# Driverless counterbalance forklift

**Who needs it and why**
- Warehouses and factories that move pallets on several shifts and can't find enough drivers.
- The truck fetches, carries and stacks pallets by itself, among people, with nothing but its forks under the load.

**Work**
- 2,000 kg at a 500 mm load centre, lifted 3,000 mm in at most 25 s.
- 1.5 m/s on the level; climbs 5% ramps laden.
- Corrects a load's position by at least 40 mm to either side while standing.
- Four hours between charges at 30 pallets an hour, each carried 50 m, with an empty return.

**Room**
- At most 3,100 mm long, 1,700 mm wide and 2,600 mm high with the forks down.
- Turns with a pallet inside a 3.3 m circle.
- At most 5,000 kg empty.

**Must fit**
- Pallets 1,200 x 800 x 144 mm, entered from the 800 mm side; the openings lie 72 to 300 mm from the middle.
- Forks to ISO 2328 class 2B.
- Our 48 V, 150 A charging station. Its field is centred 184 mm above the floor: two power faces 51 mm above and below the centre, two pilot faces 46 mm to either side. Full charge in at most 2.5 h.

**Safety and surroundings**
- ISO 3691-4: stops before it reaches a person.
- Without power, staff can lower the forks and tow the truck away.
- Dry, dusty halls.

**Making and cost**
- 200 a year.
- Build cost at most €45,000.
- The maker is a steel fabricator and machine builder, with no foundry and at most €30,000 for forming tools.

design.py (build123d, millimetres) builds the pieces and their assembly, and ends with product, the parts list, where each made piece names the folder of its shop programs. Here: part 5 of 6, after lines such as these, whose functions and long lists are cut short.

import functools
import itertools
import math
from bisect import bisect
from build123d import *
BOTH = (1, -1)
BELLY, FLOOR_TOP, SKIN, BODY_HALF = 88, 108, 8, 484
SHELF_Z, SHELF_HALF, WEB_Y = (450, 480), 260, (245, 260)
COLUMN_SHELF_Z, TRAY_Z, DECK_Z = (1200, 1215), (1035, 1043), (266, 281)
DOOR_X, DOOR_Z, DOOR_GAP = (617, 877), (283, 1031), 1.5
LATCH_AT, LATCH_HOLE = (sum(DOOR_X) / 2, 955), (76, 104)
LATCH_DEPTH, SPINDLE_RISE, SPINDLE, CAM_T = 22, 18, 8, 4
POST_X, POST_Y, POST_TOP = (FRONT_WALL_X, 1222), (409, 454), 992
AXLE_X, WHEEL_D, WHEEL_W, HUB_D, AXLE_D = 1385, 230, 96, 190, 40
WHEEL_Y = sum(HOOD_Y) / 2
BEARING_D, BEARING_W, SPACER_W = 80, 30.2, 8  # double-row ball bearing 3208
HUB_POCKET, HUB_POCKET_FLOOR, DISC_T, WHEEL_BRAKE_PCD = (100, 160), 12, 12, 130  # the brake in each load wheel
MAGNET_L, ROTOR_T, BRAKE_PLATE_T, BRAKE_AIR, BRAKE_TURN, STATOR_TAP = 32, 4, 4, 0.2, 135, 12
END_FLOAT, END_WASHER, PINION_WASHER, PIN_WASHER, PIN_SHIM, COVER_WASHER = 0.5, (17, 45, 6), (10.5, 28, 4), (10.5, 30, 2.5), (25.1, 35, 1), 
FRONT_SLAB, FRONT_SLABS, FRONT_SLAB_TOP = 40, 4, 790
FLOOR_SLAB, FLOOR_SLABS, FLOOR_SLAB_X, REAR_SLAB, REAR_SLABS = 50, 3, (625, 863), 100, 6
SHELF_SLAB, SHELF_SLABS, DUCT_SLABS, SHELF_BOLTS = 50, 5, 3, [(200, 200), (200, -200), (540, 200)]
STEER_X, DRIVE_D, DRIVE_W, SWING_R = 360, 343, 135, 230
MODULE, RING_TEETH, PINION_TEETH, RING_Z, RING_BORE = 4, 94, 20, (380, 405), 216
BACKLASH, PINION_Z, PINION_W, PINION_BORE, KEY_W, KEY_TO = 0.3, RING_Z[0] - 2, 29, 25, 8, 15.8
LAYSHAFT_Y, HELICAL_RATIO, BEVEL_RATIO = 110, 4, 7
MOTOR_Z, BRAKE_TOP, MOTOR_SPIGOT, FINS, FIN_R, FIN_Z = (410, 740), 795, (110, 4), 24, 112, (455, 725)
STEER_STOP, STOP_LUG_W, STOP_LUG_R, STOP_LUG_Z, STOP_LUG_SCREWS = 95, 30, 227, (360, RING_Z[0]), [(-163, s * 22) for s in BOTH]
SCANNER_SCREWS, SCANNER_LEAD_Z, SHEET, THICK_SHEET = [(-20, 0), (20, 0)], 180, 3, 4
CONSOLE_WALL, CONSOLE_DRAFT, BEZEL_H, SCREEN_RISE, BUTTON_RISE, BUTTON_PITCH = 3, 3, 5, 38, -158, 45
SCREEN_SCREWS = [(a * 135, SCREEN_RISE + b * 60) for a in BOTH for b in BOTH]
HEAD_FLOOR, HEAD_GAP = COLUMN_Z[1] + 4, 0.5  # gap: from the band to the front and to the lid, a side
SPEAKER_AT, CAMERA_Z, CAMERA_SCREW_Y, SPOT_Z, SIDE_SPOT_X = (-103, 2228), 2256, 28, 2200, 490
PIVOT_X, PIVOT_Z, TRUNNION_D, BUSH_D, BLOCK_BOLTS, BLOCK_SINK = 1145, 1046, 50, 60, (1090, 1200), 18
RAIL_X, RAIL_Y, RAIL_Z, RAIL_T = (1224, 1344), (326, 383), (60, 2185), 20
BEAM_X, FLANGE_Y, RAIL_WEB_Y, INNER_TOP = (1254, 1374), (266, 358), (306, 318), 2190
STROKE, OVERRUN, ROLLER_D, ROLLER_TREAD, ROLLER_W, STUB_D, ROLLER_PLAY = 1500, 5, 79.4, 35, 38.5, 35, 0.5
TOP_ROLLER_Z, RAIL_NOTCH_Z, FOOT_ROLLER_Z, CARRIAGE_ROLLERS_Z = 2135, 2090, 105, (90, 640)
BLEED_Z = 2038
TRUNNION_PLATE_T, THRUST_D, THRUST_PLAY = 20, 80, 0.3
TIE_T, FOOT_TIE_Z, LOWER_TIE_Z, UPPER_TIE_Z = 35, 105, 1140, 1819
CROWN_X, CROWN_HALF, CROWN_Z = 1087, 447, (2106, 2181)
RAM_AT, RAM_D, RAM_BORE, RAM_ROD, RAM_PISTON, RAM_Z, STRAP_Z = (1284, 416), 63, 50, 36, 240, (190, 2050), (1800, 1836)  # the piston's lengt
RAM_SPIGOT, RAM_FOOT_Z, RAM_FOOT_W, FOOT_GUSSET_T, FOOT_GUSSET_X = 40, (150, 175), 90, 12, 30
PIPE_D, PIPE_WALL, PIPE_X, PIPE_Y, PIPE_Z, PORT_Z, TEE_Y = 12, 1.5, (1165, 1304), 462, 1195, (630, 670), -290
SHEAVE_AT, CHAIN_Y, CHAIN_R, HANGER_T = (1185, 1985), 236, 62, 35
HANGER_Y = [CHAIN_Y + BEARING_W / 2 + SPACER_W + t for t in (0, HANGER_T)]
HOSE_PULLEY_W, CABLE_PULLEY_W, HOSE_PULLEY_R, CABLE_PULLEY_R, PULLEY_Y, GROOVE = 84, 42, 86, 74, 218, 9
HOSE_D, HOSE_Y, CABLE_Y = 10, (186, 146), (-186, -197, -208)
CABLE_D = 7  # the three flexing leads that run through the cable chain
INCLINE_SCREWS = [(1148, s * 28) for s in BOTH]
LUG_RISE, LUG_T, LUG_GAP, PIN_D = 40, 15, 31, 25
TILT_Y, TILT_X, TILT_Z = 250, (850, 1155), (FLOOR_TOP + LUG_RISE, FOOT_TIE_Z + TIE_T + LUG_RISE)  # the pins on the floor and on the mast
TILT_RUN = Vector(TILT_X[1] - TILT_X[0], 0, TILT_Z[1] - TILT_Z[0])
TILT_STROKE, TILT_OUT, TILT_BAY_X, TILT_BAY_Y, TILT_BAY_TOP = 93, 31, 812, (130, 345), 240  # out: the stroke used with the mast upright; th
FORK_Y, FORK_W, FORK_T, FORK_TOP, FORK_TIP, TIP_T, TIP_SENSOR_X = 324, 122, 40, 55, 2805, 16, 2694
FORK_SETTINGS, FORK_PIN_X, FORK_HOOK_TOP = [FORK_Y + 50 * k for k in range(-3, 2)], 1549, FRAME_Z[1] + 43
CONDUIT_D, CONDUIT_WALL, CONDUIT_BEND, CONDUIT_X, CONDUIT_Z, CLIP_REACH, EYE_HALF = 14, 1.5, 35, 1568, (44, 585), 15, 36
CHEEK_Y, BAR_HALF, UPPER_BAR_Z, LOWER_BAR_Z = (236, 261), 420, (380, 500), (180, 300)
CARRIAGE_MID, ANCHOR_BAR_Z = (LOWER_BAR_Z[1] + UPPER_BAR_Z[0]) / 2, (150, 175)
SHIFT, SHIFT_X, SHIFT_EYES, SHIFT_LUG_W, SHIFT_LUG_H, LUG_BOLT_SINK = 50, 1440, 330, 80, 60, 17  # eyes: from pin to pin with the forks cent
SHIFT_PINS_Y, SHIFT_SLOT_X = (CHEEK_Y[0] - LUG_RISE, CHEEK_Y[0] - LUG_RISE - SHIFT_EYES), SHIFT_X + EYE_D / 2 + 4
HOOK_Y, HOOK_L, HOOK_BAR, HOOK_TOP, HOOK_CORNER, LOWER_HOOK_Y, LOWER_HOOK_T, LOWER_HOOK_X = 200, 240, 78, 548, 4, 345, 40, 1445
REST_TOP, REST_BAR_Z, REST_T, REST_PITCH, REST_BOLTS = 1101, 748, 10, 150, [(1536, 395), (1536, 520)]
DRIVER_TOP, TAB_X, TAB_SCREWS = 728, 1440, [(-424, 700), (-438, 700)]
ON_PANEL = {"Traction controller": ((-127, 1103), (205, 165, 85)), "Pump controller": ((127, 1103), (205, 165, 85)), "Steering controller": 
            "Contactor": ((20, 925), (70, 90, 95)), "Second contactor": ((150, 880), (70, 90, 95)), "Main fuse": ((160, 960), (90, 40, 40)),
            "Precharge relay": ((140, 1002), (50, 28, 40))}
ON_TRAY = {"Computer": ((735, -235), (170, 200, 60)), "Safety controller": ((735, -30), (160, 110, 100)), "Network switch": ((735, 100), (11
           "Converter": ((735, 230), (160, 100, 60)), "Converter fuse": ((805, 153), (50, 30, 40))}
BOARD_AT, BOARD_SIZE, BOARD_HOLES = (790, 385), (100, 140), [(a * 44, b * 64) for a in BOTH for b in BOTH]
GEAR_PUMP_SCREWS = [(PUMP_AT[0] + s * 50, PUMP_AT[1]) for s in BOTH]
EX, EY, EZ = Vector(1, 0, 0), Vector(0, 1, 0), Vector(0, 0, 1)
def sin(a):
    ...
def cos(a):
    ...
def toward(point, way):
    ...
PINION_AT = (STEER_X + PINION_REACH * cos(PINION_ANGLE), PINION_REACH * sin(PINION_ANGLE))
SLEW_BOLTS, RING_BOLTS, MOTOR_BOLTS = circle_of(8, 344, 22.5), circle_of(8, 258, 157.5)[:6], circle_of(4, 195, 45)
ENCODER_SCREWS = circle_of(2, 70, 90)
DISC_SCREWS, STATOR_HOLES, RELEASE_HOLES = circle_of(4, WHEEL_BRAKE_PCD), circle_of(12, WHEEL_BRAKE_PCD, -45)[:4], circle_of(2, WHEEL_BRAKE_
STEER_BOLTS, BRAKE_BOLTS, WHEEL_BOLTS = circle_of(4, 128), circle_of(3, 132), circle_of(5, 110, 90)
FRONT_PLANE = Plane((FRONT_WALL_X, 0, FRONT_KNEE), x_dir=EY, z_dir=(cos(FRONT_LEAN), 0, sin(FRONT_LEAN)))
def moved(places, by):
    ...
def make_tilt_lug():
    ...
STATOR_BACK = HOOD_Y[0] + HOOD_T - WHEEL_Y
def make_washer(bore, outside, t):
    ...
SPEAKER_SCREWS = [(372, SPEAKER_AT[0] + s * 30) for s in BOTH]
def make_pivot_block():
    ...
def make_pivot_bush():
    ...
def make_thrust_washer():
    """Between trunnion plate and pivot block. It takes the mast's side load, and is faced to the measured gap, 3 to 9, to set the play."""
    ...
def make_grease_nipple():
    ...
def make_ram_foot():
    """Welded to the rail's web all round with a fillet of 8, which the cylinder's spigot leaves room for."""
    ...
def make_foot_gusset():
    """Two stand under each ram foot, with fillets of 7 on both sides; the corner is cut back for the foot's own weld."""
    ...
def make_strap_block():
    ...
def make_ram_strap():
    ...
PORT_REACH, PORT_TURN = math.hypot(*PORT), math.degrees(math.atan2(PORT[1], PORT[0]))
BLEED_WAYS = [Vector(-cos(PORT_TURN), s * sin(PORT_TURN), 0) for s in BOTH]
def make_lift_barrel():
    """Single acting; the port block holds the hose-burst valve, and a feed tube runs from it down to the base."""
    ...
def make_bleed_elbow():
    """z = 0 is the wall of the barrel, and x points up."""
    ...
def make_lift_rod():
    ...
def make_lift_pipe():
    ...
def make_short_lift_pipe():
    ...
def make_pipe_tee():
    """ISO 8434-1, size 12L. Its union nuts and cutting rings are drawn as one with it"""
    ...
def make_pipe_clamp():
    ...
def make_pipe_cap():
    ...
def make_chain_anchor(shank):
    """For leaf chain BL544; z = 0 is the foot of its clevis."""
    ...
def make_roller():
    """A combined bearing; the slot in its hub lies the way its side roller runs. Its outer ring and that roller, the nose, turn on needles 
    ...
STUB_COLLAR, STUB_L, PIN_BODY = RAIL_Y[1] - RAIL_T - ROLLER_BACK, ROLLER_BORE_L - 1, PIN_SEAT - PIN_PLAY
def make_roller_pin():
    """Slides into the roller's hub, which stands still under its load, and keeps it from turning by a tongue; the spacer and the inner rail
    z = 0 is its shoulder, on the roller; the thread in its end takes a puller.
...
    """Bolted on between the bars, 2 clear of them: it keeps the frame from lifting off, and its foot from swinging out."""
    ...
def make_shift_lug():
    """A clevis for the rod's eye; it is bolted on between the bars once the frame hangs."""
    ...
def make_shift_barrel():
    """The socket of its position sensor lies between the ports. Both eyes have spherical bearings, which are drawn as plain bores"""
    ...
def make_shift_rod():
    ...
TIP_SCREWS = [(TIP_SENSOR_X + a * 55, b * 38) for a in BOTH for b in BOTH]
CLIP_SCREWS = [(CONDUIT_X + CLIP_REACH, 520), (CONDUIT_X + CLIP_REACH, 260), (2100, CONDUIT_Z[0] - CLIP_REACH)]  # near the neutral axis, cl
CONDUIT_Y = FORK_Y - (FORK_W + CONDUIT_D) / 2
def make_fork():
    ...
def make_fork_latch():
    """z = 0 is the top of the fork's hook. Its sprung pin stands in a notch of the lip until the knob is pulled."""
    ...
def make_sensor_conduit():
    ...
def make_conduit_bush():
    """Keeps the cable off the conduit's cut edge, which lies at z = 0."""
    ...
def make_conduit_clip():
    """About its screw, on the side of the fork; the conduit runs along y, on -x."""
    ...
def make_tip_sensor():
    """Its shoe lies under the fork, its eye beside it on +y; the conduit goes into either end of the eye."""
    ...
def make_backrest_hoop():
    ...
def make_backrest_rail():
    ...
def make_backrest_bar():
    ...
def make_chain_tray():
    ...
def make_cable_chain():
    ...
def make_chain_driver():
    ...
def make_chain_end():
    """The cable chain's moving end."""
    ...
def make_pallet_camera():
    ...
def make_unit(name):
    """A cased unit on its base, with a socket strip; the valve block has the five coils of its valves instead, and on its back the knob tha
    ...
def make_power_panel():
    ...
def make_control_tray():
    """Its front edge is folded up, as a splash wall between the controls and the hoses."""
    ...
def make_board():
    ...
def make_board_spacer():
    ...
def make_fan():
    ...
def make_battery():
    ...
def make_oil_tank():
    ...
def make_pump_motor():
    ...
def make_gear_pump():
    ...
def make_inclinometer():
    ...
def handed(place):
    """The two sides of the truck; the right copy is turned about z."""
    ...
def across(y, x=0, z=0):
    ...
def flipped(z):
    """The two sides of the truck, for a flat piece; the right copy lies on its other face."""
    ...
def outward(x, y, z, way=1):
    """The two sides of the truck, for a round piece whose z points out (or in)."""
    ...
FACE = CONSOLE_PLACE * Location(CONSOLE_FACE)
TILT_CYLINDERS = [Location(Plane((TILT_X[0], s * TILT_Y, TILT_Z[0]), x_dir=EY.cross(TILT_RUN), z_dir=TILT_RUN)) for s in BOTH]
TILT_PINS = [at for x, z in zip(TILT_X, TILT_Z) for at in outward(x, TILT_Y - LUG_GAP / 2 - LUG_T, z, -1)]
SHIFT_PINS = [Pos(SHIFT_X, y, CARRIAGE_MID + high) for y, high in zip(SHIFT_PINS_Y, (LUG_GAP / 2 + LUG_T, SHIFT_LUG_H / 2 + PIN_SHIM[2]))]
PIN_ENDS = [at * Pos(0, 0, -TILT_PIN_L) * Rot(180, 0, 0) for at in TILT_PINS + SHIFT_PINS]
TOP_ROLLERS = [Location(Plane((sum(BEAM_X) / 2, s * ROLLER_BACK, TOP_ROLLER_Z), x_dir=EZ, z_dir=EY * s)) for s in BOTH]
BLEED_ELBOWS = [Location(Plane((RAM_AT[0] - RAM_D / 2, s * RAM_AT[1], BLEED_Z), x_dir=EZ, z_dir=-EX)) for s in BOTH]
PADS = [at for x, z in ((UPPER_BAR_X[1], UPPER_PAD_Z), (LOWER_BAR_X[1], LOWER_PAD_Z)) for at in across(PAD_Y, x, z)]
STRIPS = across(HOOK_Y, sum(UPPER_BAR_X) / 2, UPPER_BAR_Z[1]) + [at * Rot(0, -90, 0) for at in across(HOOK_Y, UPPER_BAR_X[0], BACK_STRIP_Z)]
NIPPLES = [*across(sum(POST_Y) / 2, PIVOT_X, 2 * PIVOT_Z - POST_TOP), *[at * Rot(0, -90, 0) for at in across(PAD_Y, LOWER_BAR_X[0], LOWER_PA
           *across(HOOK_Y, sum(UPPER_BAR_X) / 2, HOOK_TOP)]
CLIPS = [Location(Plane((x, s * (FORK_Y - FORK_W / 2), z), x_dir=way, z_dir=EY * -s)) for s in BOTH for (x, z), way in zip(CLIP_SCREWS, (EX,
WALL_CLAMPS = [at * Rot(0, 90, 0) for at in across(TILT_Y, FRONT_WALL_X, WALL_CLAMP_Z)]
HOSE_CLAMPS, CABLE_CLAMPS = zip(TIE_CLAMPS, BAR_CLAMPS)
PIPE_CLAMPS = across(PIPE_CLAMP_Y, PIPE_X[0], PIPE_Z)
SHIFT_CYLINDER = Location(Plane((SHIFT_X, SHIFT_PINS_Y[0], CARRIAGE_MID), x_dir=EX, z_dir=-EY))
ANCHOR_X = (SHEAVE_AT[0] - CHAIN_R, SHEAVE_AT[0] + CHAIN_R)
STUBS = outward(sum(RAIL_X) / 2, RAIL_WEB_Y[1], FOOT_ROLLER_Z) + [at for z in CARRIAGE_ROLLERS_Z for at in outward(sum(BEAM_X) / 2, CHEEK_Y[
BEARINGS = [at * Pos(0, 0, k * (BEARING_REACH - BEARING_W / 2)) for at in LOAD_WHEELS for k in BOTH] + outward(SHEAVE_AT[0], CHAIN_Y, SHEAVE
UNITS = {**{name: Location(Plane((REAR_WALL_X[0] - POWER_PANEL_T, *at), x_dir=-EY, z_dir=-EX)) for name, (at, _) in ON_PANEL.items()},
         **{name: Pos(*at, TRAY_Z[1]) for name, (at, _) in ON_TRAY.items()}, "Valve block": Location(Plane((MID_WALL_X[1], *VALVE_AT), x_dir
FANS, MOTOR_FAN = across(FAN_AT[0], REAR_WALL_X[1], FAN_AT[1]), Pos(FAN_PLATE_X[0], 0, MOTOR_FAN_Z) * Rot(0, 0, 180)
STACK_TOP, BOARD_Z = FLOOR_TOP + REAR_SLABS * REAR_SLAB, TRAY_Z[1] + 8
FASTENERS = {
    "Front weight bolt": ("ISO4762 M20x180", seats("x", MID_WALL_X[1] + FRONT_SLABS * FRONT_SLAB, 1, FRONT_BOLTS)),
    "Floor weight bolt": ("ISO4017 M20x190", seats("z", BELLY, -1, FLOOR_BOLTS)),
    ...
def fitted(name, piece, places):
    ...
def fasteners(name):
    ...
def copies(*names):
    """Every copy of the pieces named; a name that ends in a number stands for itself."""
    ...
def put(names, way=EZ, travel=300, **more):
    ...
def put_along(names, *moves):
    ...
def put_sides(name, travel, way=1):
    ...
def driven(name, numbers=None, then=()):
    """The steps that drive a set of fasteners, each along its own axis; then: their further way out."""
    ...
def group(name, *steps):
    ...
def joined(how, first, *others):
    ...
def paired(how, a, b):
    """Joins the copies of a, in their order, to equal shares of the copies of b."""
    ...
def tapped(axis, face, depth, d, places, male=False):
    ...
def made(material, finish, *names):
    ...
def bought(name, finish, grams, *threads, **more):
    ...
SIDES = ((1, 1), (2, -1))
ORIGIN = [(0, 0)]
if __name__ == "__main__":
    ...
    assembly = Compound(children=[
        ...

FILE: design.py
        *fitted("Pivot block", make_pivot_block(), across(sum(POST_Y) / 2, PIVOT_X, PIVOT_Z)),  # Pivot block
        *fitted("Pivot bush", make_pivot_bush(), outward(PIVOT_X, POST_Y[0], PIVOT_Z)),  # Pivot bush
        *fitted("Thrust washer", make_thrust_washer(), outward(PIVOT_X, RAIL_Y[1] + TRUNNION_PLATE_T, PIVOT_Z)),  # Thrust washer
        *fitted("Grease nipple", make_grease_nipple(), NIPPLES),  # Grease nipple
        *fitted("Ram foot", make_ram_foot(), handed((*RAM_AT, 0))),  # Ram foot
        *fitted("Foot gusset", make_foot_gusset(), [at * Pos(k * FOOT_GUSSET_X, 0, 0) for at in handed((*RAM_AT, 0)) for k in BOTH]),  # Foot gusset
        *fitted("Strap block", make_strap_block(), [Pos(RAM_AT[0] + k * 50, 0, sum(STRAP_Z) / 2) * Rot(0, 0, 90 - 90 * s) for s in BOTH for k in BOTH]),  # Strap block
        *fitted("Ram strap", make_ram_strap(), handed((*RAM_AT, sum(STRAP_Z) / 2))),  # Ram strap
        *fitted("Lift barrel", make_lift_barrel(), [Pos(RAM_AT[0], s * RAM_AT[1], 0) * Rot(0, 0, s * PORT_TURN) for s in BOTH]),  # Lift barrel
        *fitted("Lift rod", make_lift_rod(), across(RAM_AT[1], RAM_AT[0])),  # Lift rod
        *fitted("Bleed elbow", make_bleed_elbow(), BLEED_ELBOWS),  # Bleed elbow
        Pos() * make_lift_pipe(),  # Lift pipe-1
        Pos() * make_short_lift_pipe(),  # Short lift pipe-1
        Pos(PIPE_X[0], TEE_Y, PIPE_Z) * make_pipe_tee(),  # Pipe tee-1
        *fitted("Pipe clamp", make_pipe_clamp(), PIPE_CLAMPS),  # Pipe clamp
        *fitted("Pipe cap", make_pipe_cap(), PIPE_CLAMPS),  # Pipe cap
        *fitted("Mast anchor", make_chain_anchor(205), across(CHAIN_Y, ANCHOR_X[0], 1897)),  # Mast anchor
        *fitted("Carriage anchor", make_chain_anchor(65), across(CHAIN_Y, ANCHOR_X[1], 192)),  # Carriage anchor
        *fitted("Roller", make_roller(), [at * Rot(180, 0, 0) for at in TOP_ROLLERS] + [at * Pos(0, 0, STUB_COLLAR) for at in STUBS]),  # Roller
        *fitted("Roller pin", make_roller_pin(), TOP_ROLLERS),  # Roller pin
        *fitted("Roller spacer", make_roller_spacer(), TOP_ROLLERS),  # Roller spacer
        *fitted("Roller stub", make_roller_stub(), STUBS),  # Roller stub

        *fitted("Tilt barrel", make_tilt_barrel(), TILT_CYLINDERS),  # Tilt barrel
        *fitted("Tilt rod", make_tilt_rod(), TILT_CYLINDERS),  # Tilt rod
        *fitted("Tilt pin", make_tilt_pin(), TILT_PINS),  # Tilt pin
        *fitted("Pin washer", make_washer(*PIN_WASHER), PIN_ENDS),  # Pin washer
        *fitted("Hose clamp", make_lead_clamp(HOSE_D), [*HOSE_CLAMPS, *WALL_CLAMPS]),  # Hose clamp
        *fitted("Cable clamp", make_lead_clamp(CABLE_D), CABLE_CLAMPS),  # Cable clamp
        Pos(INCLINE_SCREWS[0][0], 0, LOWER_TIE_Z) * Rot(180, 0, 0) * make_inclinometer(),  # Inclinometer-1
        Pos() * make_left_inner_rail(),  # Left inner rail-1
        Pos() * make_right_inner_rail(),  # Right inner rail-1
        *fitted("Carriage stop", make_carriage_stop(), across(276)),  # Carriage stop
        Pos() * make_mast_head(),  # Mast head-1
        *fitted("Head pad", make_head_pad(), flipped(CROWN_Z[0] - TIE_T / 2)),  # Head pad
        Pos() * make_inner_tie(),  # Inner tie-1
        Pos() * make_mast_flag(),  # Mast flag-1
        *fitted("Sheave hanger", make_sheave_hanger(), across(sum(HANGER_Y) / 2)),  # Sheave hanger
        Pos() * make_pulley_stay(),  # Pulley stay-1
        *fitted("Sheave", make_sheave(), BEARINGS[4:]),  # Sheave
        toward((SHEAVE_AT[0], PULLEY_Y, SHEAVE_AT[1]), -EY) * make_hose_pulley(),  # Hose pulley-1
        toward((SHEAVE_AT[0], -PULLEY_Y, SHEAVE_AT[1]), EY) * make_cable_pulley(),  # Cable pulley-1
        BEARINGS[4] * Pos(0, 0, -BEARING_W / 2) * make_long_sheave_axle(),  # Long sheave axle-1
        BEARINGS[5] * Pos(0, 0, -BEARING_W / 2) * make_short_sheave_axle(),  # Short sheave axle-1
        *fitted("Carriage cheek", make_carriage_cheek(), across(sum(CHEEK_Y) / 2)),  # Carriage cheek
        Pos() * make_anchor_bar(),  # Anchor bar-1
        Pos() * make_carriage_bar(),  # Carriage bar-1
        Pos() * make_lower_bar(),  # Lower bar-1
        *fitted("Wear strip", make_wear_strip(), STRIPS),  # Wear strip
        *fitted("Slide pad", make_slide_pad(), PADS),  # Slide pad
        Pos() * make_fork_frame(),  # Fork frame-1
        *fitted("Shift hook", make_shift_hook(), across(HOOK_Y)),  # Shift hook
        *fitted("Lower hook", make_lower_hook(), across(LOWER_HOOK_Y)),  # Lower hook
        Pos() * make_shift_lug(),  # Shift lug-1
        SHIFT_CYLINDER * make_shift_barrel(),  # Shift barrel-1
        SHIFT_CYLINDER * make_shift_rod(),  # Shift rod-1
        *fitted("Barrel lug", make_tilt_lug(), [SHIFT_CYLINDER * Pos(0, k * (LUG_GAP + LUG_T) / 2, 0) for k in BOTH]),  # Barrel lug
        *fitted("Shift pin", make_tilt_pin(), SHIFT_PINS),  # Shift pin
        SHIFT_PINS[1] * Pos(0, 0, -PIN_SHIM[2]) * make_washer(*PIN_SHIM),  # Pin shim-1
        *fitted("Fork", make_fork(), across(FORK_Y)),  # Fork
        *fitted("Fork latch", make_fork_latch(), across(FORK_Y, FORK_PIN_X, FORK_HOOK_TOP)),  # Fork latch
        *fitted("Sensor conduit", make_sensor_conduit(), across(CONDUIT_Y)),  # Sensor conduit
        *fitted("Conduit bush", make_conduit_bush(), across(CONDUIT_Y, CONDUIT_X, CONDUIT_Z[1])),  # Conduit bush
        *fitted("Conduit clip", make_conduit_clip(), CLIPS),  # Conduit clip
        *fitted("Tip sensor", make_tip_sensor(), handed((TIP_SENSOR_X, -FORK_Y, 0))[::-1]),  # Tip sensor
        Pos() * make_backrest_hoop(),  # Backrest hoop-1
        Pos() * make_backrest_rail(),  # Backrest rail-1
        *fitted("Backrest bar", make_backrest_bar(), [Pos(0, k * REST_PITCH, 0) for k in range(-3, 4)]),  # Backrest bar
        Pos() * make_chain_tray(),  # Chain tray-1
        Pos() * make_cable_chain(),  # Cable chain-1
        Pos() * make_chain_end(),  # Chain end-1
        Pos() * make_chain_driver(),  # Chain driver-1
        Pos() * make_pallet_camera(),  # Pallet camera-1
        Pos() * make_battery(),  # Battery-1
        Pos() * make_oil_tank(),  # Oil tank-1
        Pos() * make_pump_motor(),  # Pump motor-1
        Pos() * make_gear_pump(),  # Gear pump-1
        Pos() * make_power_panel(),  # Power panel-1
        Pos() * make_control_tray(),  # Control tray-1
        UNITS["Traction controller"] * make_unit("Traction controller"),  # Traction controller-1
        UNITS["Pump controller"] * make_unit("Pump controller"),  # Pump controller-1
        UNITS["Steering controller"] * make_unit("Steering controller"),  # Steering controller-1
        UNITS["Contactor"] * make_unit("Contactor"),  # Contactor-1
        UNITS["Second contactor"] * make_unit("Second contactor"),  # Second contactor-1
        UNITS["Precharge relay"] * make_unit("Precharge relay"),  # Precharge relay-1
        UNITS["Main fuse"] * make_unit("Main fuse"),  # Main fuse-1
        UNITS["Steering fuse"] * make_unit("Steering fuse"),  # Steering fuse-1
        UNITS["Computer"] * make_unit("Computer"),  # Computer-1
        UNITS["Safety controller"] * make_unit("Safety controller"),  # Safety controller-1
        UNITS["Network switch"] * make_unit("Network switch"),  # Network switch-1
        UNITS["Converter"] * make_unit("Converter"),  # Converter-1
        UNITS["Converter fuse"] * make_unit("Converter fuse"),  # Converter fuse-1
        UNITS["Valve block"] * make_unit("Valve block"),  # Valve block-1
        Pos(*BOARD_AT, BOARD_Z) * make_board(),  # Board-1
        *fitted("Board spacer", make_board_spacer(), [Pos(*q, TRAY_Z[1]) for q in moved(BOARD_HOLES, BOARD_AT)]),  # Board spacer
        *fitted("Fan", make_fan(), FANS),  # Fan
        MOTOR_FAN * make_fan(),  # Motor fan-1
        *fasteners("Front weight bolt"),  # Front weight bolt
        *fasteners("Floor weight bolt"),  # Floor weight bolt
        *fasteners("Weight rod"),  # Weight rod
        *fasteners("Weight nut"),  # Weight nut
        *fasteners("Shelf weight bolt"),  # Shelf weight bolt
        *fasteners("Axle bolt"),  # Axle bolt
        *fasteners("Disc screw"),  # Disc screw
        *fasteners("Wheel brake screw"),  # Wheel brake screw
        *fasteners("Pin screw"),  # Pin screw
        *fasteners("Wheel bolt"),  # Wheel bolt
        *fasteners("Ring bolt"),  # Ring bolt
        *fasteners("Stop lug screw"),  # Stop lug screw
        *fasteners("Motor screw"),  # Motor screw
        *fasteners("Brake screw"),  # Brake screw
        *fasteners("Encoder screw"),  # Encoder screw
        *fasteners("Slewing bolt"),  # Slewing bolt
        *fasteners("Steering screw"),  # Steering screw
        *fasteners("Pinion screw"),  # Pinion screw
        *fasteners("Tank screw"),  # Tank screw
        *fasteners("Pump screw"),  # Pump screw
        *fasteners("Pump motor screw"),  # Pump motor screw
        *fasteners("Power unit screw"),  # Power unit screw
        *fasteners("Panel screw"),  # Panel screw
        *fasteners("Control unit screw"),  # Control unit screw
        *fasteners("Valve screw"),  # Valve screw
        *fasteners("Board screw"),  # Board screw
        *fasteners("Tray screw"),  # Tray screw
        *fasteners("Fan screw"),  # Fan screw
        *fasteners("Motor fan screw"),  # Motor fan screw
        *fasteners("Battery screw"),  # Battery screw
        *fasteners("Latch screw"),  # Latch screw
        *fasteners("Catch screw"),  # Catch screw
        *fasteners("Cam screw"),  # Cam screw
        *fasteners("Shell screw"),  # Shell screw
        *fasteners("Cover screw"),  # Cover screw
        *fasteners("Bumper screw"),  # Bumper screw
        *fasteners("Rear scanner screw"),  # Rear scanner screw
        *fasteners("Front scanner screw"),  # Front scanner screw
        *fasteners("Guard screw"),  # Guard screw
        *fasteners("Charge plate screw"),  # Charge plate screw
        *fasteners("Charge block screw"),  # Charge block screw
        *fasteners("Contact screw"),  # Contact screw
        *fasteners("Pilot screw"),  # Pilot screw
        *fasteners("Pilot nut"),  # Pilot nut
        *fasteners("Terminal screw"),  # Terminal screw
        *fasteners("Terminal nut"),  # Terminal nut
        *fasteners("Box screw"),  # Box screw
        *fasteners("Box wall screw"),  # Box wall screw
        *fasteners("Height encoder screw"),  # Height encoder screw
        *fasteners("Column screw"),  # Column screw
        *fasteners("Signal nut"),  # Signal nut
        *fasteners("Column nut"),  # Column nut
        *fasteners("Console nut"),  # Console nut
        *fasteners("Lidar nut"),  # Lidar nut
        *fasteners("Signal screw"),  # Signal screw
        *fasteners("Console back screw"),  # Console back screw
        *fasteners("Screen screw"),  # Screen screw
        *fasteners("Console screw"),  # Console screw
        *fasteners("Camera screw"),  # Camera screw
        *fasteners("Lamp screw"),  # Lamp screw
        *fasteners("Speaker screw"),  # Speaker screw
        *fasteners("Lidar screw"),  # Lidar screw
        *fasteners("Lid screw"),  # Lid screw
        *fasteners("Pivot bolt"),  # Pivot bolt
        *fasteners("Ram foot screw"),  # Ram foot screw
        *fasteners("Ram head screw"),  # Ram head screw
        *fasteners("Stay bolt"),  # Stay bolt
        *fasteners("Stay screw"),  # Stay screw
        *fasteners("Set screw"),  # Set screw
        *fasteners("Clamp screw"),  # Clamp screw
        *fasteners("Pipe clamp screw"),  # Pipe clamp screw
        *fasteners("Strap screw"),  # Strap screw
        *fasteners("Inclinometer screw"),  # Inclinometer screw
        *fasteners("Mast anchor nut"),  # Mast anchor nut
        *fasteners("Carriage anchor nut"),  # Carriage anchor nut
        *fasteners("Pad screw"),  # Pad screw
        *fasteners("Strip screw"),  # Strip screw
        *fasteners("Lug bolt"),  # Lug bolt
        *fasteners("Lower hook bolt"),  # Lower hook bolt
        *fasteners("Clip screw"),  # Clip screw
        *fasteners("Tip screw"),  # Tip screw
        *fasteners("Backrest bolt"),  # Backrest bolt
        *fasteners("Chain tray screw"),  # Chain tray screw
        *fasteners("Cable chain screw"),  # Cable chain screw
        *fasteners("Driver screw"),  # Driver screw
        *fasteners("Chain end screw"),  # Chain end screw
        *fasteners("Pallet camera screw"),  # Pallet camera screw
    ])

    GREY, BLUE, BLACK, LIGHT = "#58595b paint", "#474e9e paint", "#2a2a2c plastic", "#d2d3d5 paint"
    GEARBOX = "upright helical-bevel drive gearbox 28:1, with tapered rollers and lip seals"
    MOTOR, STEERING = "finned AC traction motor 48 V 6 kW, 28 N m at 2,050 rpm, with thermistor", "steering motor 48 V 1 kW with planetary gearbox 50:1 and two-channel absolute encoder"
    WHEEL_BRAKE, CABLE_CHAIN = "spring-applied twin-rotor load wheel brake 24 V 40 W, 100 N m, with release screws", "cable chain 21 x 36, radius 42, with its end bracket"
    SLEWING, BEARING = "sealed four-point slewing bearing 216 x 380 x 45", "sealed double-row ball bearing 3208-2RS, 40 x 80 x 30.2"
    LIFT_RAM = "single-acting hydraulic cylinder 50/36 x 1500 with stop tube of 200 and hose-burst valve"
    PIPE_CLAMP = "two-piece aluminium pipe clamp for tube of 12"
    TILT_RAM = "double-acting hydraulic cylinder 50/25 x 93 with eyes, 276 closed, and load-holding valve"
    SHIFT_RAM = "double-acting hydraulic cylinder 50/25 x 100 with spherical eyes, 280 closed, and built-in position sensor, CANopen 24 V"
    SCANNER, LIDAR, HMI = "safety laser scanner 24 V 4 W, 270 degrees, protective field 5 m", "navigation lidar 24 V 10 W, 360 degrees", "10.4 inch touch screen 24 V 8 W"
    PANEL_THREAD = tapped("z", 0, -14, 22, ORIGIN, True)

    pieces = {
        **made("structural steel S355", GREY, "Side beam", "Mast post", "Wheel cheek", "Tilt lug", "Left outer rail", "Right outer rail", "Foot tie", "Lower tie", "Upper tie",
               "Trunnion plate", "Trunnion", "Pivot block", "Ram foot", "Foot gusset", "Roller stub", "Carriage stop", "Mast head", "Head pad", "Inner tie", "Sheave hanger",
               "Carriage cheek", "Anchor bar", "Carriage bar", "Lower bar", "Fork frame", "Shift hook", "Lower hook", "Shift lug", "Wheel hub", "Drive shelf", "Pin boss",
               "Left brake cheek", "Right brake cheek", "Steering stop", "Stop lug",
               "Latch cam", "Left hood", "Right hood", "Left guard wall", "Right guard wall", "Guard top", "Guard sole", "Chain driver"),
        **made("mild steel S235", GREY, "Floor", "Rear bulkhead", "Middle bulkhead", "Front wall", "Front deck", "Drive web", "Shell lug", "Column shelf", "Tray ledge", "Post spacer",
               "Wheel hood", "Box arm", "Box wall", "Fan plate", "Duct weight", "Pillar", "Latch boss", "Front weight", "Floor weight", "Rear weight", "Shelf weight", "Battery deck", "Door hook", "Bumper plate", "Bumper band", "Guard plate", "Charge plate",
               "Column foot", "Left gusset", "Right gusset", "Strap block", "Mast flag", "Pulley stay", "Lift pipe", "Short lift pipe", "Guard post", "Sensor conduit", "Backrest hoop", "Backrest rail", "Backrest bar", "Chain tray", "Control tray"),
        **made("steel DC01", GREY, "Box cover", "Box top", "Scanner bracket", "Scanner cage", "Column", "Column front", "Console back", "Head band", "Head floor", "Head front", "Head lid", "Lidar stand",
               "Ram strap", "Shell tongue"),
        **made("mild steel S235", BLUE, "Skirt", "Side panel", "Door"),
        **made("steel C45", "blackened steel", "Steering gear", "Steering pinion", "Wheel axle", "Roller pin", "Tilt pin", "Long sheave axle", "Short sheave axle", "Bearing spacer", "Ring spacer", "Roller spacer"),
        **made("steel C45", GREY, "Sheave"),
        **made("phosphor bronze", "bronze", "Pivot bush", "Thrust washer", "Slide pad", "Wear strip"),
        **made("copper", "copper", "Power contact", "Pilot contact"),
        **made("aluminium 6061-T6", "aluminium", "Power panel", "Short spacer", "Long spacer"),
        **made("acetal (POM)", "#58595b plastic", "Hose pulley", "Cable pulley"),
        **made("phenolic laminate", "#58595b plastic", "Charge block"),
        **made("ABS", BLUE, "Rear shell", "Top cover"),
        **made("ABS", "#48494b plastic", "Rear panel"),
        **made("ABS", "#58595b plastic", "Console"),
        **made("FR4", "green", "Board"),
        **made("foam", "black rubber", "Top seal", "Slot seal"),
        "Barrel lug": made("structural steel S355", GREY, "Tilt lug")["Tilt lug"], "Shift pin": made("steel C45", "blackened steel", "Tilt pin")["Tilt pin"],
        "Tyre": bought("heavy-duty polyurethane tyre 230 x 96, 75 Shore D, for 3,400 kg at 6 km/h, bonded on", "#f09c10 plastic", 2600, material="polyurethane"),
        "Wheel brake": bought(WHEEL_BRAKE, "blackened steel", 3100, tapped("z", STATOR_BACK, STATOR_TAP, 8, STATOR_HOLES)),
        "Brake disc": bought(WHEEL_BRAKE, "steel", 1600, tapped("z", HUB_POCKET_FLOOR, -DISC_T, 8, DISC_SCREWS)),
        **{f"{hand} inner rail": bought(f"hot-rolled mast I profile 120 x 92 in 25MnV5, yield 440, cut to 2,130 and notched, {hand.lower()} hand", GREY, 77000, material="structural steel S355")
           for hand in ("Left", "Right")},
        "Dowel": bought("dowel pin ISO 8734, 12 x 24", "steel", 21, material="steel"), "Door catch": bought("magnetic door catch 60 N", BLACK, 60),
        "Bearing outer ring": bought(BEARING, "steel", 350), "Bearing inner ring": bought(BEARING, "steel", 300),
        "Gearbox case": bought(GEARBOX, GREY, 42000, tapped("z", RING_Z[0], -28, 12, RING_BOLTS), tapped("z", MOTOR_Z[0], -22, 8, MOTOR_BOLTS)),
        "Input pinion": bought(GEARBOX, "steel", 150), "Layshaft": bought(GEARBOX, "steel", 4000),
        "Output hub": bought(GEARBOX, "steel", 10000, tapped("z", 40, 21, 12, WHEEL_BOLTS)),
        "Drive wheel": bought("polyurethane drive wheel 343 x 135", "#f09c10 plastic", 24000),
        "Drive stator": bought(MOTOR, "aluminium", 31000, tapped("z", MOTOR_Z[1], -14, 6, BRAKE_BOLTS)), "Drive rotor": bought(MOTOR, "steel", 19000),
        "Drive brake": bought("spring-applied brake 24 V 40 W, 46 N m, with release screws", "blackened steel", 5500, tapped("z", BRAKE_TOP, -12, 4, ENCODER_SCREWS)),
        "Drive encoder": bought("hollow-shaft safety encoder 24 V, 1024 lines, two outputs", "aluminium", 250),
        "Slewing outer ring": bought(SLEWING, "steel", 13000, tapped("z", SHELF_Z[0], -42, 12, SLEW_BOLTS)), "Slewing inner ring": bought(SLEWING, "steel", 11000),
        "Steering motor": bought(STEERING, BLACK, 11000), "Steering shaft": bought(STEERING, "steel", 900, tapped("z", PINION_Z + 0.5, 22, 10, ORIGIN)),
        "Pinion washer": bought("hardened clamping washer DIN 6340, 10.5 x 28 x 4", "blackened steel", 17), "Pin washer": bought("large washer DIN 9021, 10.5 x 30 x 2.5", "zinc steel", 12),
        "Axle washer": bought("hardened clamping washer DIN 6340, 17 x 45 x 6", "blackened steel", 64), "Cover washer": bought("washer NF E 25-513, 6.4 x 14 x 1.2", "zinc steel", 1),
        "Grease nipple": bought("cup grease nipple DIN 3405 M8", "zinc steel", 4, tapped("z", 0, -8, 8, ORIGIN, True)),
        "Hose clamp": bought("rubber-lined aluminium clamp for hoses of 10 mm", GREY, 170), "Cable clamp": bought("rubber-lined aluminium clamp for cables of 7 mm", GREY, 175),
        "Pipe clamp": bought(PIPE_CLAMP, GREY, 35), "Pipe cap": bought(PIPE_CLAMP, GREY, 20), "Pin shim": bought("shim ring DIN 988, 25 x 35 x 1", "steel", 4),
        "Edge trim": bought("rubber edge trim for plate of 8 mm", "black rubber", 130, material="rubber"),
        **dict.fromkeys(("Tray grommet", "Box grommet"), bought("rubber grommet 9 x 16 x 8", "black rubber", 2, material="rubber")),
        "Cover sleeve": bought("brass compression sleeve 6.2 x 8.9 x 4.3", "brass", 1), "Block sleeve": bought("brass compression sleeve 6.2 x 8.9 x 16", "brass", 4),
        "Terminal sleeve": bought("brass compression sleeve 8.2 x 13.9 x 16", "brass", 13),
        "Rear hose grommet": bought("rubber grommet 19 x 26 x 15", "black rubber", 6, material="rubber"), "Front hose grommet": bought("rubber grommet 19 x 26 x 20", "black rubber", 8, material="rubber"),
        "Grommet": bought("rubber grommet 7 x 14 x 3", "black rubber", 1, material="rubber"),
        "Top latch": bought("flush screw latch with folding handle M8", "#58595b plastic", 90, tapped("z", -20, 18, 8, ORIGIN, True)),
        "Door latch": bought("flush paddle latch with lock", GREY, 350, tapped("y", 0.2 - LATCH_DEPTH - CAM_T, 13, 6, [(0, SPINDLE_RISE)])),
        "Stop button": bought("emergency stop button 22 mm, 2 NC, 24 V", "#d81010 plastic", 70, PANEL_THREAD),
        "Panel nut": bought("panel nut M22 x 1.5", BLACK, 5, tapped("z", 0, 6, 22, ORIGIN)),
        "Selector": bought("selector switch 22 mm 24 V", "#8a8b8d plastic", 50, PANEL_THREAD), "Pause button": bought("lit push button 22 mm 24 V, yellow", "#e8e020 plastic", 45, PANEL_THREAD),
        "Start button": bought("lit push button 22 mm 24 V, green", "#10901c plastic", 45, PANEL_THREAD), "Reset button": bought("lit push button 22 mm 24 V, blue", "#1020d0 plastic", 45, PANEL_THREAD),
        "Key switch": bought("key switch 22 mm 24 V", "chrome", 80, PANEL_THREAD), "Blanking plug": bought("blanking plug 22 mm", "#6a6b6d plastic", 10, PANEL_THREAD),
        "Screen": bought(HMI, "#48494b plastic", 1200, tapped("z", 0, 7, 4, moved(SCREEN_SCREWS, (0, -SCREEN_RISE)))), "Screen glass": bought(HMI, "#e4e6ea plastic", 150),
        "Safety edge": bought("pressure-sensitive safety edge 27 x 25, 24 V", "#38383a plastic", 1200, material="rubber"),
        "Scanner": bought(SCANNER, "#48a8e0 paint", 200, tapped("z", 0, -12, 5, SCANNER_SCREWS)), "Scanner window": bought(SCANNER, BLACK, 50),
        "Lidar": bought(LIDAR, LIGHT, 600), "Lidar head": bought(LIDAR, "#58595b plastic", 250),
        "Camera": bought("3D camera 24 V 6 W with yoke", GREY, 450, tapped("z", 0, 8, 5, [(s * CAMERA_SCREW_Y, 0) for s in BOTH])), "Camera glass": bought("3D camera 24 V 6 W with yoke", "#c4c5c7 plastic", 10),
        "Pallet camera": bought("3D pallet camera 24 V 6 W", BLACK, 400),
        "Spot lamp": bought("LED warning spot lamp 24 V 6 W", BLACK, 350, tapped("z", 0, 9, 5, [(s * 15, 0) for s in BOTH])), "Spot lens": bought("LED warning spot lamp 24 V 6 W", "#c02020 plastic", 15),
        "Signal lamp": bought("LED signal lamp 24 V 2 W", "#e4e4e6 plastic", 90), "Signal lens": bought("LED signal lamp 24 V 2 W", "#18c818 plastic", 30),
        "Speaker": bought("voice alarm speaker 24 V 10 W", BLACK, 300, tapped("z", HEAD_FLOOR, 12, 5, SPEAKER_SCREWS)),
        "Height encoder": bought("draw-wire safety encoder 3.5 m, two channels, 24 V", "aluminium", 1300), "Inclinometer": bought("inclinometer CANopen 24 V", BLACK, 120),
        "Tip sensor": bought("fork-tip photoelectric sensor 24 V in its shoe", GREY, 600, tapped("z", FORK_TOP - TIP_T, -10, 5, moved(TIP_SCREWS, (-TIP_SENSOR_X, 0)))),
        "Lift barrel": bought(LIFT_RAM, GREY, 16800, tapped("z", RAM_FOOT_Z[1], 28, 16, ORIGIN),
                              [{"male": False, "d": 10, "pitch": 1, "from": list(way * RAM_D / 2 + EZ * BLEED_Z), "to": list(way * (RAM_D / 2 - 11) + EZ * BLEED_Z)} for way in BLEED_WAYS]),
        "Bleed elbow": bought("bleed elbow M10 x 1", "#e8d8c0 paint", 40, [{"male": True, "d": 10, "pitch": 1, "from": [0, 0, -9], "to": [0, 0, 3]}]),
        "Lift rod": bought(LIFT_RAM, "chrome", 16100, tapped("z", CROWN_Z[0], -24, 12, ORIGIN)),
        "Tilt barrel": bought(TILT_RAM, GREY, 2900), "Tilt rod": bought(TILT_RAM, "chrome", 1400),
        "Shift barrel": bought(SHIFT_RAM, GREY, 3000), "Shift rod": bought(SHIFT_RAM, "chrome", 1400),
        "Pipe tee": bought("cutting-ring tee 12L, ISO 8434-1", GREY, 130, material="steel"),
        "Mast anchor": bought("leaf chain anchor BL544 M16 x 205", GREY, 480, tapped("z", 0, -205, 16, ORIGIN, True)),
        "Carriage anchor": bought("leaf chain anchor BL544 M16 x 65", GREY, 270, tapped("z", 0, -65, 16, ORIGIN, True)),
        "Roller": bought("combined mast roller bearing 35 x 79.4 x 38.5, its side roller adjustable by 2 mm", "steel", 1100),
        "Fork": bought("forged fork ISO 2328 class 2B, 122 x 40 x 1200, drilled for a tip sensor", GREY, 63000, tapped("z", FORK_HOOK_TOP, -29, 20, [(FORK_PIN_X, 0)]),
                       *[tapped("y", s * FORK_W / 2, -s * 13, 5, CLIP_SCREWS) for s in BOTH], material="alloy steel 42CrMo4"),
        "Fork latch": bought("spring-loaded fork latch pin M20", "zinc steel", 130, tapped("z", -26, 30, 20, ORIGIN, True)), "Conduit clip": bought("one-sided steel pipe clip DIN 72571 for tube of 14", GREY, 12),
        "Conduit bush": bought("nylon insulating bush for tube 14 x 1.5", BLACK, 0.3, material="PA6"),
        "Cable chain": bought(CABLE_CHAIN, "#58595b plastic", 350), "Chain end": bought(CABLE_CHAIN, "#58595b plastic", 40, tapped("x", TAB_X + THICK_SHEET, 7, 5, TAB_SCREWS)),
        "Battery": bought("lithium iron phosphate battery 48 V 300 Ah with BMS on CAN, protection, thermistors and a fused, switched charging port of 150 A", BLACK, 250000),
        "Oil tank": bought("steel hydraulic tank 16 l with return filter and breather", BLACK, 9000, material="steel"),
        "Pump motor": bought("AC pump motor 48 V 6.5 kW", BLACK, 30000, tapped("z", 835, 14, 8, GEAR_PUMP_SCREWS)), "Gear pump": bought("gear pump 6.3 cm3, 210 bar", "aluminium", 3200),
        "Traction controller": bought("AC motor controller 48 V 350 A with safe torque off", "aluminium", 3200),
        "Pump controller": bought("AC motor controller 48 V 350 A with safe torque off", "aluminium", 3200), "Steering controller": bought("steering controller 48 V 70 A with safe torque off", "aluminium", 1300),
        **dict.fromkeys(("Contactor", "Second contactor"), bought("main contactor 48 V 400 A with mirror contact, coil 24 V", BLACK, 900)),
        "Precharge relay": bought("precharge relay 48 V with resistor 22 ohm 50 W, coil 24 V", BLACK, 120), "Main fuse": bought("fuse 48 V 400 A in its holder", BLACK, 200),
        "Steering fuse": bought("fuse 48 V 40 A in its holder", BLACK, 60), "Converter fuse": bought("fuse 48 V 20 A in its holder", BLACK, 60),
        "Computer": bought("fanless navigation computer 24 V 35 W with Wi-Fi", BLACK, 2000), "Safety controller": bought("safety controller 24 V 10 W, PL d, with motion monitor, three brake outputs of 2 A and Ethernet", "#e8c820 plastic", 900),
        "Network switch": bought("Ethernet switch 24 V 5 W, 8 ports", BLACK, 400), "Converter": bought("DC converter 48 V to 24 V 600 W with remote switching and current limit", "aluminium", 1400),
        "Valve block": bought("valve block 24 V with main relief 180 bar, lift valve, lift relief 145 bar, check valve, proportional lowering valve, manual lowering valve, "
                              "proportional 4/3 valve, selector and CANopen pressure transmitter", "aluminium", 7800),
        "Fan": bought("filter fan 120 mm 24 V 4 W with G3 mat", BLACK, 220), "Board spacer": bought("aluminium spacer 6 x 3.2 x 8", "aluminium", 0.4),
        "Motor fan": bought("axial fan 120 mm 24 V 12 W, 150 m3/h at 60 Pa, with finger guard", BLACK, 300),
        **{name: {"bought": size, **({"finish": "brass"} if name.startswith(("Terminal", "Pilot")) else {})} for name, (size, _) in FASTENERS.items()},
    }

    bodies = {
        "chassis": ["Floor-1"],
        "steering": copies("Gearbox case", "Drive stator", "Drive brake", "Drive encoder", "Slewing inner ring", "Steering gear", "Stop lug", "Stop lug screw", "Ring bolt",
                           "Motor screw", "Brake screw", "Encoder screw"),
        "drive wheel": copies("Output hub", "Drive wheel", "Wheel bolt"), "layshaft": copies("Layshaft"), "drive rotor": copies("Drive rotor", "Input pinion"),
        "steering pinion": copies("Steering shaft", "Steering pinion", "Pinion washer", "Pinion screw"),
        "outer mast": copies("Left outer rail", "Right outer rail", "Foot tie", "Lower tie", "Upper tie", "Left gusset", "Right gusset", "Trunnion plate", "Trunnion", "Thrust washer", "Ram foot", "Foot gusset", "Strap block",
                             "Box arm", "Box wall", "Box wall screw", "Box grommet", "Pillar-1", "Pillar-2", "Height encoder", "Height encoder screw", "Box cover", "Box top", "Box screw",
                             "Ram strap", "Strap screw", "Lift barrel", "Bleed elbow", "Ram foot screw", "Lift pipe", "Short lift pipe", "Pipe tee", "Pipe clamp", "Pipe cap", "Pipe clamp screw", "Mast anchor", "Mast anchor nut", "Roller-1", "Roller-2", "Roller pin",
                             "Roller spacer", "Pin boss", "Set screw", "Inclinometer", "Inclinometer screw", *copies("Tilt lug")[4:], "Hose clamp-1", "Cable clamp-1", *copies("Clamp screw")[:4],
                             *[f"{name}-{k}" for name in ("Tilt pin", "Pin washer", "Pin screw") for k in (3, 4)]),
        "inner mast": copies("Left inner rail", "Right inner rail", "Carriage stop", "Mast head", "Head pad", "Inner tie", "Mast flag", "Sheave hanger", "Long sheave axle", "Short sheave axle", "Lift rod", "Ram head screw",
                             "Pulley stay", "Stay bolt", "Stay screw",
                             "Roller-3", "Roller-4", "Roller stub-1", "Roller stub-2", *copies("Bearing inner ring")[4:], *copies("Bearing spacer")[2:], *copies("Axle washer")[2:], *copies("Axle bolt")[2:]),
        "carriage": copies("Carriage cheek", "Anchor bar", "Carriage bar", "Lower bar", *copies("Grease nipple")[2:4], "Slide pad", "Pad screw", "Carriage anchor", "Carriage anchor nut", "Barrel lug", "Shift pin-1", "Pin washer-5", "Pin screw-5", "Chain tray",
                           "Chain tray screw", "Cable chain", "Cable chain screw", "Wear strip", "Strip screw", *copies("Roller")[4:], *copies("Roller stub")[2:], "Hose clamp-2", "Cable clamp-2", *copies("Clamp screw")[4:8]),
        "forks": copies("Fork frame", "Shift hook", "Lower hook", "Lower hook bolt", *copies("Grease nipple")[4:], "Shift lug", "Lug bolt", "Shift pin-2", "Pin shim", "Pin washer-6", "Pin screw-6", "Fork", "Fork latch",
                        "Sensor conduit", "Conduit bush", "Conduit clip", "Clip screw", "Chain end", "Chain end screw", "Tip sensor", "Tip screw", "Backrest hoop",
                        "Backrest rail", "Backrest bar", "Backrest bolt", "Chain driver", "Driver screw", "Pallet camera", "Pallet camera screw"),
        "hose pulley": copies("Hose pulley"), "cable pulley": copies("Cable pulley"), "shift barrel": copies("Shift barrel"), "shift rod": copies("Shift rod"),
    }

    joints = [
        # The controller steers to 90 each way; the stops lie beyond
        {"name": "steer", "type": "hinge", "on": "chassis", "moves": "steering", "at": [STEER_X, 0, 428], "axis": [0, 0, 1], "range": [-STEER_STOP, STEER_STOP]},
        {"name": "steering pinion", "type": "hinge", "on": "chassis", "moves": "steering pinion", "at": [*PINION_AT, SHELF_Z[0]], "axis": [0, 0, 1]},
        {"name": "drive", "type": "hinge", "on": "steering", "moves": "drive wheel", "at": [STEER_X, 95, DRIVE_D / 2], "axis": [0, 1, 0]},
        {"name": "layshaft", "type": "hinge", "on": "steering", "moves": "layshaft", "at": [STEER_X, LAYSHAFT_Y, 310], "axis": [0, 0, 1]},
        {"name": "drive rotor", "type": "hinge", "on": "steering", "moves": "drive rotor", "at": [STEER_X, 0, sum(MOTOR_Z) / 2], "axis": [0, 0, 1]},
        # The tips would meet the floor, so the controller tilts forward only with the forks raised by 50 or more
        {"name": "tilt", "type": "hinge", "on": "chassis", "moves": "outer mast", "at": [PIVOT_X, 0, PIVOT_Z], "axis": [0, 1, 0], "range": TILT_ENDS},
        {"name": "lift", "type": "slide", "on": "outer mast", "moves": "inner mast", "at": [RAM_AT[0], 0, PIVOT_Z], "axis": [0, 0, 1], "range": [0, STROKE]},
        {"name": "carriage", "type": "slide", "on": "inner mast", "moves": "carriage", "at": [sum(BEAM_X) / 2, 0, sum(CARRIAGE_ROLLERS_Z[:2]) / 2], "axis": [0, 0, 1], "range": [0, STROKE + OVERRUN]},
        {"name": "side shift", "type": "slide", "on": "carriage", "moves": "forks", "at": [SHIFT_X, 0, CARRIAGE_MID], "axis": [0, 1, 0], "range": [-SHIFT, SHIFT]},
        {"name": "shift barrel", "type": "hinge", "on": "carriage", "moves": "shift barrel", "at": [SHIFT_X, SHIFT_PINS_Y[0], CARRIAGE_MID], "axis": [0, 0, 1]},
        {"name": "shift rod", "type": "slide", "on": "shift barrel", "moves": "shift rod", "at": [SHIFT_X, sum(SHIFT_PINS_Y) / 2, CARRIAGE_MID], "axis": [0, -1, 0], "range": [-SHIFT, SHIFT]},
        {"name": "hose pulley", "type": "hinge", "on": "inner mast", "moves": "hose pulley", "at": [SHEAVE_AT[0], PULLEY_Y - HOSE_PULLEY_W / 2, SHEAVE_AT[1]], "axis": [0, 1, 0]},
        {"name": "cable pulley", "type": "hinge", "on": "inner mast", "moves": "cable pulley", "at": [SHEAVE_AT[0], CABLE_PULLEY_W / 2 - PULLEY_Y, SHEAVE_AT[1]], "axis": [0, 1, 0]},
    ]
    for (k, s), side in zip(SIDES, ("left", "right")):
        bodies |= {f"{side} wheel": [f"Wheel hub-{k}", f"Tyre-{k}", f"Bearing outer ring-{2 * k - 1}", f"Bearing outer ring-{2 * k}", f"Brake disc-{k}", *copies("Disc screw")[4 * k - 4:4 * k]],
                   f"{side} sheave": [f"Sheave-{k}", f"Bearing outer ring-{4 + k}"], f"{side} tilt barrel": [f"Tilt barrel-{k}"], f"{side} tilt rod": [f"Tilt rod-{k}"]}
        joints += [
            {"name": f"{side} wheel", "type": "hinge", "on": "chassis", "moves": f"{side} wheel", "at": [AXLE_X, s * WHEEL_Y, WHEEL_D / 2], "axis": [0, 1, 0]},
            {"name": f"{side} sheave", "type": "hinge", "on": "inner mast", "moves": f"{side} sheave", "at": [SHEAVE_AT[0], s * CHAIN_Y, SHEAVE_AT[1]], "axis": [0, 1, 0]},
            {"name": f"{side} tilt barrel", "type": "hinge", "on": "chassis", "moves": f"{side} tilt barrel", "at": [TILT_X[0], s * TILT_Y, TILT_Z[0]], "axis": [0, 1, 0]},
            {"name": f"{side} tilt rod", "type": "slide", "on": f"{side} tilt barrel", "moves": f"{side} tilt rod", "at": [sum(TILT_X) / 2, s * TILT_Y, sum(TILT_Z) / 2], "axis": list(TILT_RUN.normalized()),
             "range": [-TILT_OUT, TILT_STROKE - TILT_OUT]},
        ]

    joins = [
        # MIG fillet welds: chassis
        *joined("weld", "Floor", "Skirt", "Side panel", "Rear bulkhead", "Middle bulkhead", "Front wall", "Drive web", *copies("Tilt lug")[:4]),
        *joined("weld", "Drive shelf", "Drive web", "Rear bulkhead", "Shell lug", "Fan plate"),
        *joined("weld", "Rear bulkhead", "Column shelf", "Tray ledge", "Side panel"), *joined("weld", "Middle bulkhead", "Front deck", "Side panel"),
        *joined("weld", "Front wall", "Mast post", "Side panel"), *joined("weld", "Skirt", "Side panel"), *paired("weld", "Side panel", "Side beam"), *paired("weld", "Mast post", "Post spacer"),
        *paired("weld", "Side beam", "Post spacer"), *paired("weld", "Side beam", "Wheel hood"), *paired("weld", "Post spacer", "Wheel hood"), *paired("weld", "Wheel hood", "Wheel cheek"),
        ["Wheel hood-1", "Left brake cheek-1", "weld"], ["Wheel hood-2", "Right brake cheek-1", "weld"], *paired("weld", "Drive web", "Steering stop"),
        *joined("weld", "Box wall", "Pillar-1", "Pillar-2"), *joined("weld", "Box cover", "Box top"), *joined("weld", "Column shelf", "Latch boss"),
        *paired("weld", "Door", "Door hook"),
        # bumper, guards, column and head
        *joined("weld", "Bumper plate", "Bumper band", "Scanner bracket"), *joined("weld", "Left hood", "Scanner bracket-1"), *joined("weld", "Right hood", "Scanner bracket-2"),
        *paired("weld", "Guard plate", "Guard top"), *paired("weld", "Guard plate", "Guard sole"), *paired("weld", "Guard post", "Guard top"), *paired("weld", "Guard post", "Guard sole"),
        *joined("weld", "Left guard wall", "Guard top-1", "Guard sole-1"), *joined("weld", "Right guard wall", "Guard top-2", "Guard sole-2"),
        *joined("weld", "Column", "Column front", "Column foot", "Head floor"), *joined("weld", "Head floor", "Head band", "Head front", "Lidar stand", "Pillar-3", "Pillar-4"),
        # masts
        *[j for k, hand in ((1, "Left"), (2, "Right")) for j in joined("weld", f"{hand} outer rail", "Foot tie", "Lower tie", "Upper tie", f"{hand} gusset", f"Trunnion plate-{k}", f"Ram foot-{k}",
                                                                       f"Strap block-{2 * k - 1}", f"Strap block-{2 * k}", f"Pin boss-{k}", f"Foot gusset-{2 * k - 1}", f"Foot gusset-{2 * k}")],
        *paired("weld", "Ram foot", "Foot gusset"), *joined("weld", "Right outer rail", "Box arm"),
        *joined("weld", "Upper tie", "Left gusset", "Right gusset"), *joined("weld", "Lower tie", "Trunnion plate"), *paired("weld", "Trunnion plate", "Trunnion"),
        *joined("weld", "Foot tie", *copies("Tilt lug")[4:]),
        *joined("weld", "Mast head", "Head pad", "Sheave hanger"), ["Left inner rail-1", "Mast flag-1", "weld"],
        *[j for k, hand in ((1, "Left"), (2, "Right")) for j in joined("weld", f"{hand} inner rail", "Mast head", "Inner tie", f"Roller stub-{k}", f"Carriage stop-{k}")],
        # carriage, fork frame and backrest
        *[[f"Carriage cheek-{k}", f"Roller stub-{k + n}", "weld"] for k, _ in SIDES for n in (2, 4)], *joined("weld", "Carriage cheek", "Anchor bar", "Carriage bar", "Lower bar"),
        *joined("weld", "Carriage cheek-1", "Barrel lug"),
        *joined("weld", "Fork frame", "Shift hook"), *joined("weld", "Backrest hoop", "Backrest rail", "Backrest bar"), *joined("weld", "Backrest rail", "Backrest bar"),
        # press fits and self-clinching nuts; a shoulder, spacer or web backs each bearing
        *paired("press", "Pivot block", "Pivot bush"), *paired("press", "Mast post", "Dowel"), *joined("press", "Column", "Signal nut", "Column nut"), *joined("press", "Console back", "Console nut"), *joined("press", "Lidar stand", "Lidar nut"),
        *[[seat, f"Bearing outer ring-{k + 1}", "press"] for k, seat in enumerate(["Wheel hub-1"] * 2 + ["Wheel hub-2"] * 2 + copies("Sheave"))],
        *[[axle, f"Bearing inner ring-{k + 5}", "press"] for k, axle in enumerate(copies("Long sheave axle", "Short sheave axle"))],
        *[[seat, roller, "press"] for seat, roller in zip(copies("Roller stub"), copies("Roller")[2:])],
        ["Drive rotor-1", "Input pinion-1", "press"],  # the motor's splined shaft slides into the pinion
        *joined("crimp", "Lift pipe", "Lift barrel-1", "Pipe tee"), *joined("crimp", "Short lift pipe", "Lift barrel-2", "Pipe tee"),  # cutting-ring fittings to ISO 8434-1, which can be undone
        *joined("clamp", "Lift pipe", "Pipe clamp", "Pipe cap"),
        *paired("clamp", "Sensor conduit", "Conduit clip"), *paired("press", "Sensor conduit", "Conduit bush"),
        # polyurethane bonds
        *joined("glue", "Rear shell", "Rear panel", "Shell tongue"), ["Bumper band-1", "Safety edge-1", "glue"], *joined("glue", "Rear bulkhead", "Top seal", "Slot seal"),
        *paired("glue", "Wheel hub", "Tyre"),  # the tyre maker casts the tyre onto the primed hub
    ]

    face_way = Plane(FACE).z_dir
    mast_extended = {c: [0, 0, 150] for c in bodies["inner mast"] + copies("Sheave", "Hose pulley", "Cable pulley", *copies("Bearing outer ring")[4:]) if not c.startswith(("Lift rod", "Ram head"))}
    order = [
        # Chassis weldment
        put("Floor"), put("Rear bulkhead", travel=1200), put("Drive web", travel=400), put("Steering stop", travel=100), put("Drive shelf", -EX, 600), put("Shell lug", -EX, 100), put("Fan plate", travel=50),
        put("Tray ledge", EX, 100), put("Column shelf", -EX, 200), put("Latch boss", travel=50), put(copies("Tilt lug")[:4], travel=80), put("Middle bulkhead", travel=1000),
        put("Front deck", EX, 250), put("Front wall", EX, 100),
        put("Mast post", EX, 100), *put_sides("Post spacer", 100), *put_sides("Side panel", 100), put("Skirt", -EX, 300), *put_sides("Side beam", 100),
        *[step for k, hand in ((1, "Left"), (2, "Right")) for step in (
            group(f"wheel housing {k}", put(f"Wheel hood-{k}"), put([f"Wheel cheek-{k}", f"{hand} brake cheek"], -EZ, 200)), put(f"@wheel housing {k}", EX, 100))],
        put("Slot seal", EX, 30), put("Top seal", travel=60), put("Edge trim", FRONT_PLANE.z_dir, 30), put("Dowel", travel=30),
        put(["Rear hose grommet", "Front hose grommet"], EX, 30), put("Door catch", travel=100), *driven("Catch screw"),
        # Load wheels
        *[step for k, s in SIDES for step in (
            group(f"load wheel {k}", put(f"Wheel hub-{k}"), put(f"Tyre-{k}", EY * s, 110), put([f"Bearing outer ring-{2 * k - 1}", f"Bearing inner ring-{2 * k - 1}"], EY * s, 50),
                  put(f"Ring spacer-{k}", EY * -s, 70), put([f"Bearing outer ring-{2 * k}", f"Bearing inner ring-{2 * k}"], EY * -s, 50), put(f"Bearing spacer-{k}", EY * -s, 20),
                  put([f"Wheel brake-{k}", f"Brake disc-{k}"], EY * -s, 50), *driven("Disc screw", range(4 * k - 3, 4 * k + 1))),
            put(f"@load wheel {k}", EX, 250), put(f"Wheel axle-{k}", EY * s, 150), put(f"Axle washer-{k}", EY * -s, 20), *driven("Axle bolt", [k]),
            *driven("Wheel brake screw", range(4 * k - 3, 4 * k + 1)))],
        # Drive and steering
        group("drive unit", put(["Gearbox case", "Input pinion", "Layshaft", "Output hub"]), put("Drive wheel", -EY, 150), *driven("Wheel bolt"), put("Steering gear", travel=60),
              put("Stop lug", -EX, 60), *driven("Stop lug screw"),
              put(["Slewing inner ring", "Slewing outer ring"], travel=60), *driven("Ring bolt"), put(["Drive stator", "Drive rotor"], travel=120), *driven("Motor screw"),
              put("Drive brake", travel=100), *driven("Brake screw"), put("Drive encoder", travel=50), *driven("Encoder screw")),
        put("@drive unit", -EZ, 800), *driven("Slewing bolt", then=[EZ * 330, EX * -600]), put_along(["Steering motor", "Steering shaft"], EZ * 380, EX * -650), *driven("Steering screw", then=[EZ * 350, EX * -600]),
        put("Steering pinion", -EZ, 350), put("Pinion washer", -EZ, 350), *driven("Pinion screw", then=[EZ * -320]),
        # Tilt cylinders, then the counterweights round them
        *[put([f"Tilt barrel-{k}", f"Tilt rod-{k}"], EX, 400) for k, _ in SIDES], put("Tilt pin-1", -EY, 80), put("Tilt pin-2", EY, 80),
        *[step for k, s in SIDES for step in (put(f"Pin washer-{k}", EY * s, 20), *driven("Pin screw", [k]))],
        *[put_along([c], EZ * 200, EY * -1000) for c in copies("Floor weight", "Battery deck")], *driven("Floor weight bolt"),
        *[put_along([f"Front weight-{k + 1}"], *([EX * -k * FRONT_SLAB] if k else []), EZ * 1000) for k in reversed(range(FRONT_SLABS))], *driven("Front weight bolt"),
        *[put_along([f"Rear weight-{2 * k + 1}", f"Rear weight-{2 * k + 2}"], EZ * max(20, 260 - k * REAR_SLAB), EX * -650) for k in range(REAR_SLABS)], *driven("Weight rod"), *driven("Weight nut"),
        *[put_along([c], EZ * (370 - k * SHELF_SLAB), EX * -650) for k, c in enumerate(copies("Duct weight", "Shelf weight"))], *driven("Shelf weight bolt"),
        put("Motor fan", -EX, 60), *driven("Motor fan screw"),
        # Hydraulics and electrics
        put("Oil tank", -EX, 500), *driven("Tank screw"), group("pump", put("Pump motor"), put("Gear pump", -EZ, 60), *driven("Pump screw")), put("@pump", -EX, 500), *driven("Pump motor screw"),
        group("power panel", put("Power panel"), put(list(ON_PANEL), -EX, 50), *driven("Power unit screw")), put_along(["@power panel"], EZ * 5, EX * -600), *driven("Panel screw"),
        put_along(["Valve block"], EX * 36, EZ * 110, EX * -34, EZ * 340), *driven("Valve screw", then=[EZ * 450]),
        # The battery charges in place. When it is worn out, a winch draws it by its lug onto a cart that stands level with the sill
        put("Battery", -EY, 1000), *driven("Battery screw", then=[EZ * 1000]),
        *[step for k, s in SIDES for step in (
            group(f"door {k}", put(f"Door-{k}"), put(f"Door hook-{k}", EY * -s, 30), put(f"Door latch-{k}", EY * s, 40), *driven("Latch screw", range(4 * k - 3, 4 * k + 1))),
            put(f"@door {k}", (0, s * sin(25), cos(25)), 150, turn={"at": [LATCH_AT[0], s * BODY_HALF, DOOR_Z[0]], "axis": [1, 0, 0], "angle": -s * 25}),
            put_along([f"Latch cam-{k}"], EY * -s * 20, EZ * 350), put_along([f"Cover washer-{k + 6}"], EY * -s * 10, EZ * 350), *driven("Cam screw", [k], [EZ * 350]))],
        group("control tray", put("Control tray"), put("Tray grommet", travel=20), put(list(ON_TRAY), travel=50), *driven("Control unit screw"), put("Board spacer", travel=20), put("Board", travel=20), *driven("Board screw")),
        put("@control tray", travel=300), *driven("Tray screw"), put("Fan", travel=200), *driven("Fan screw"),
        put(copies("Hose clamp")[2:], EX, 30), *driven("Clamp screw", range(9, 13)),
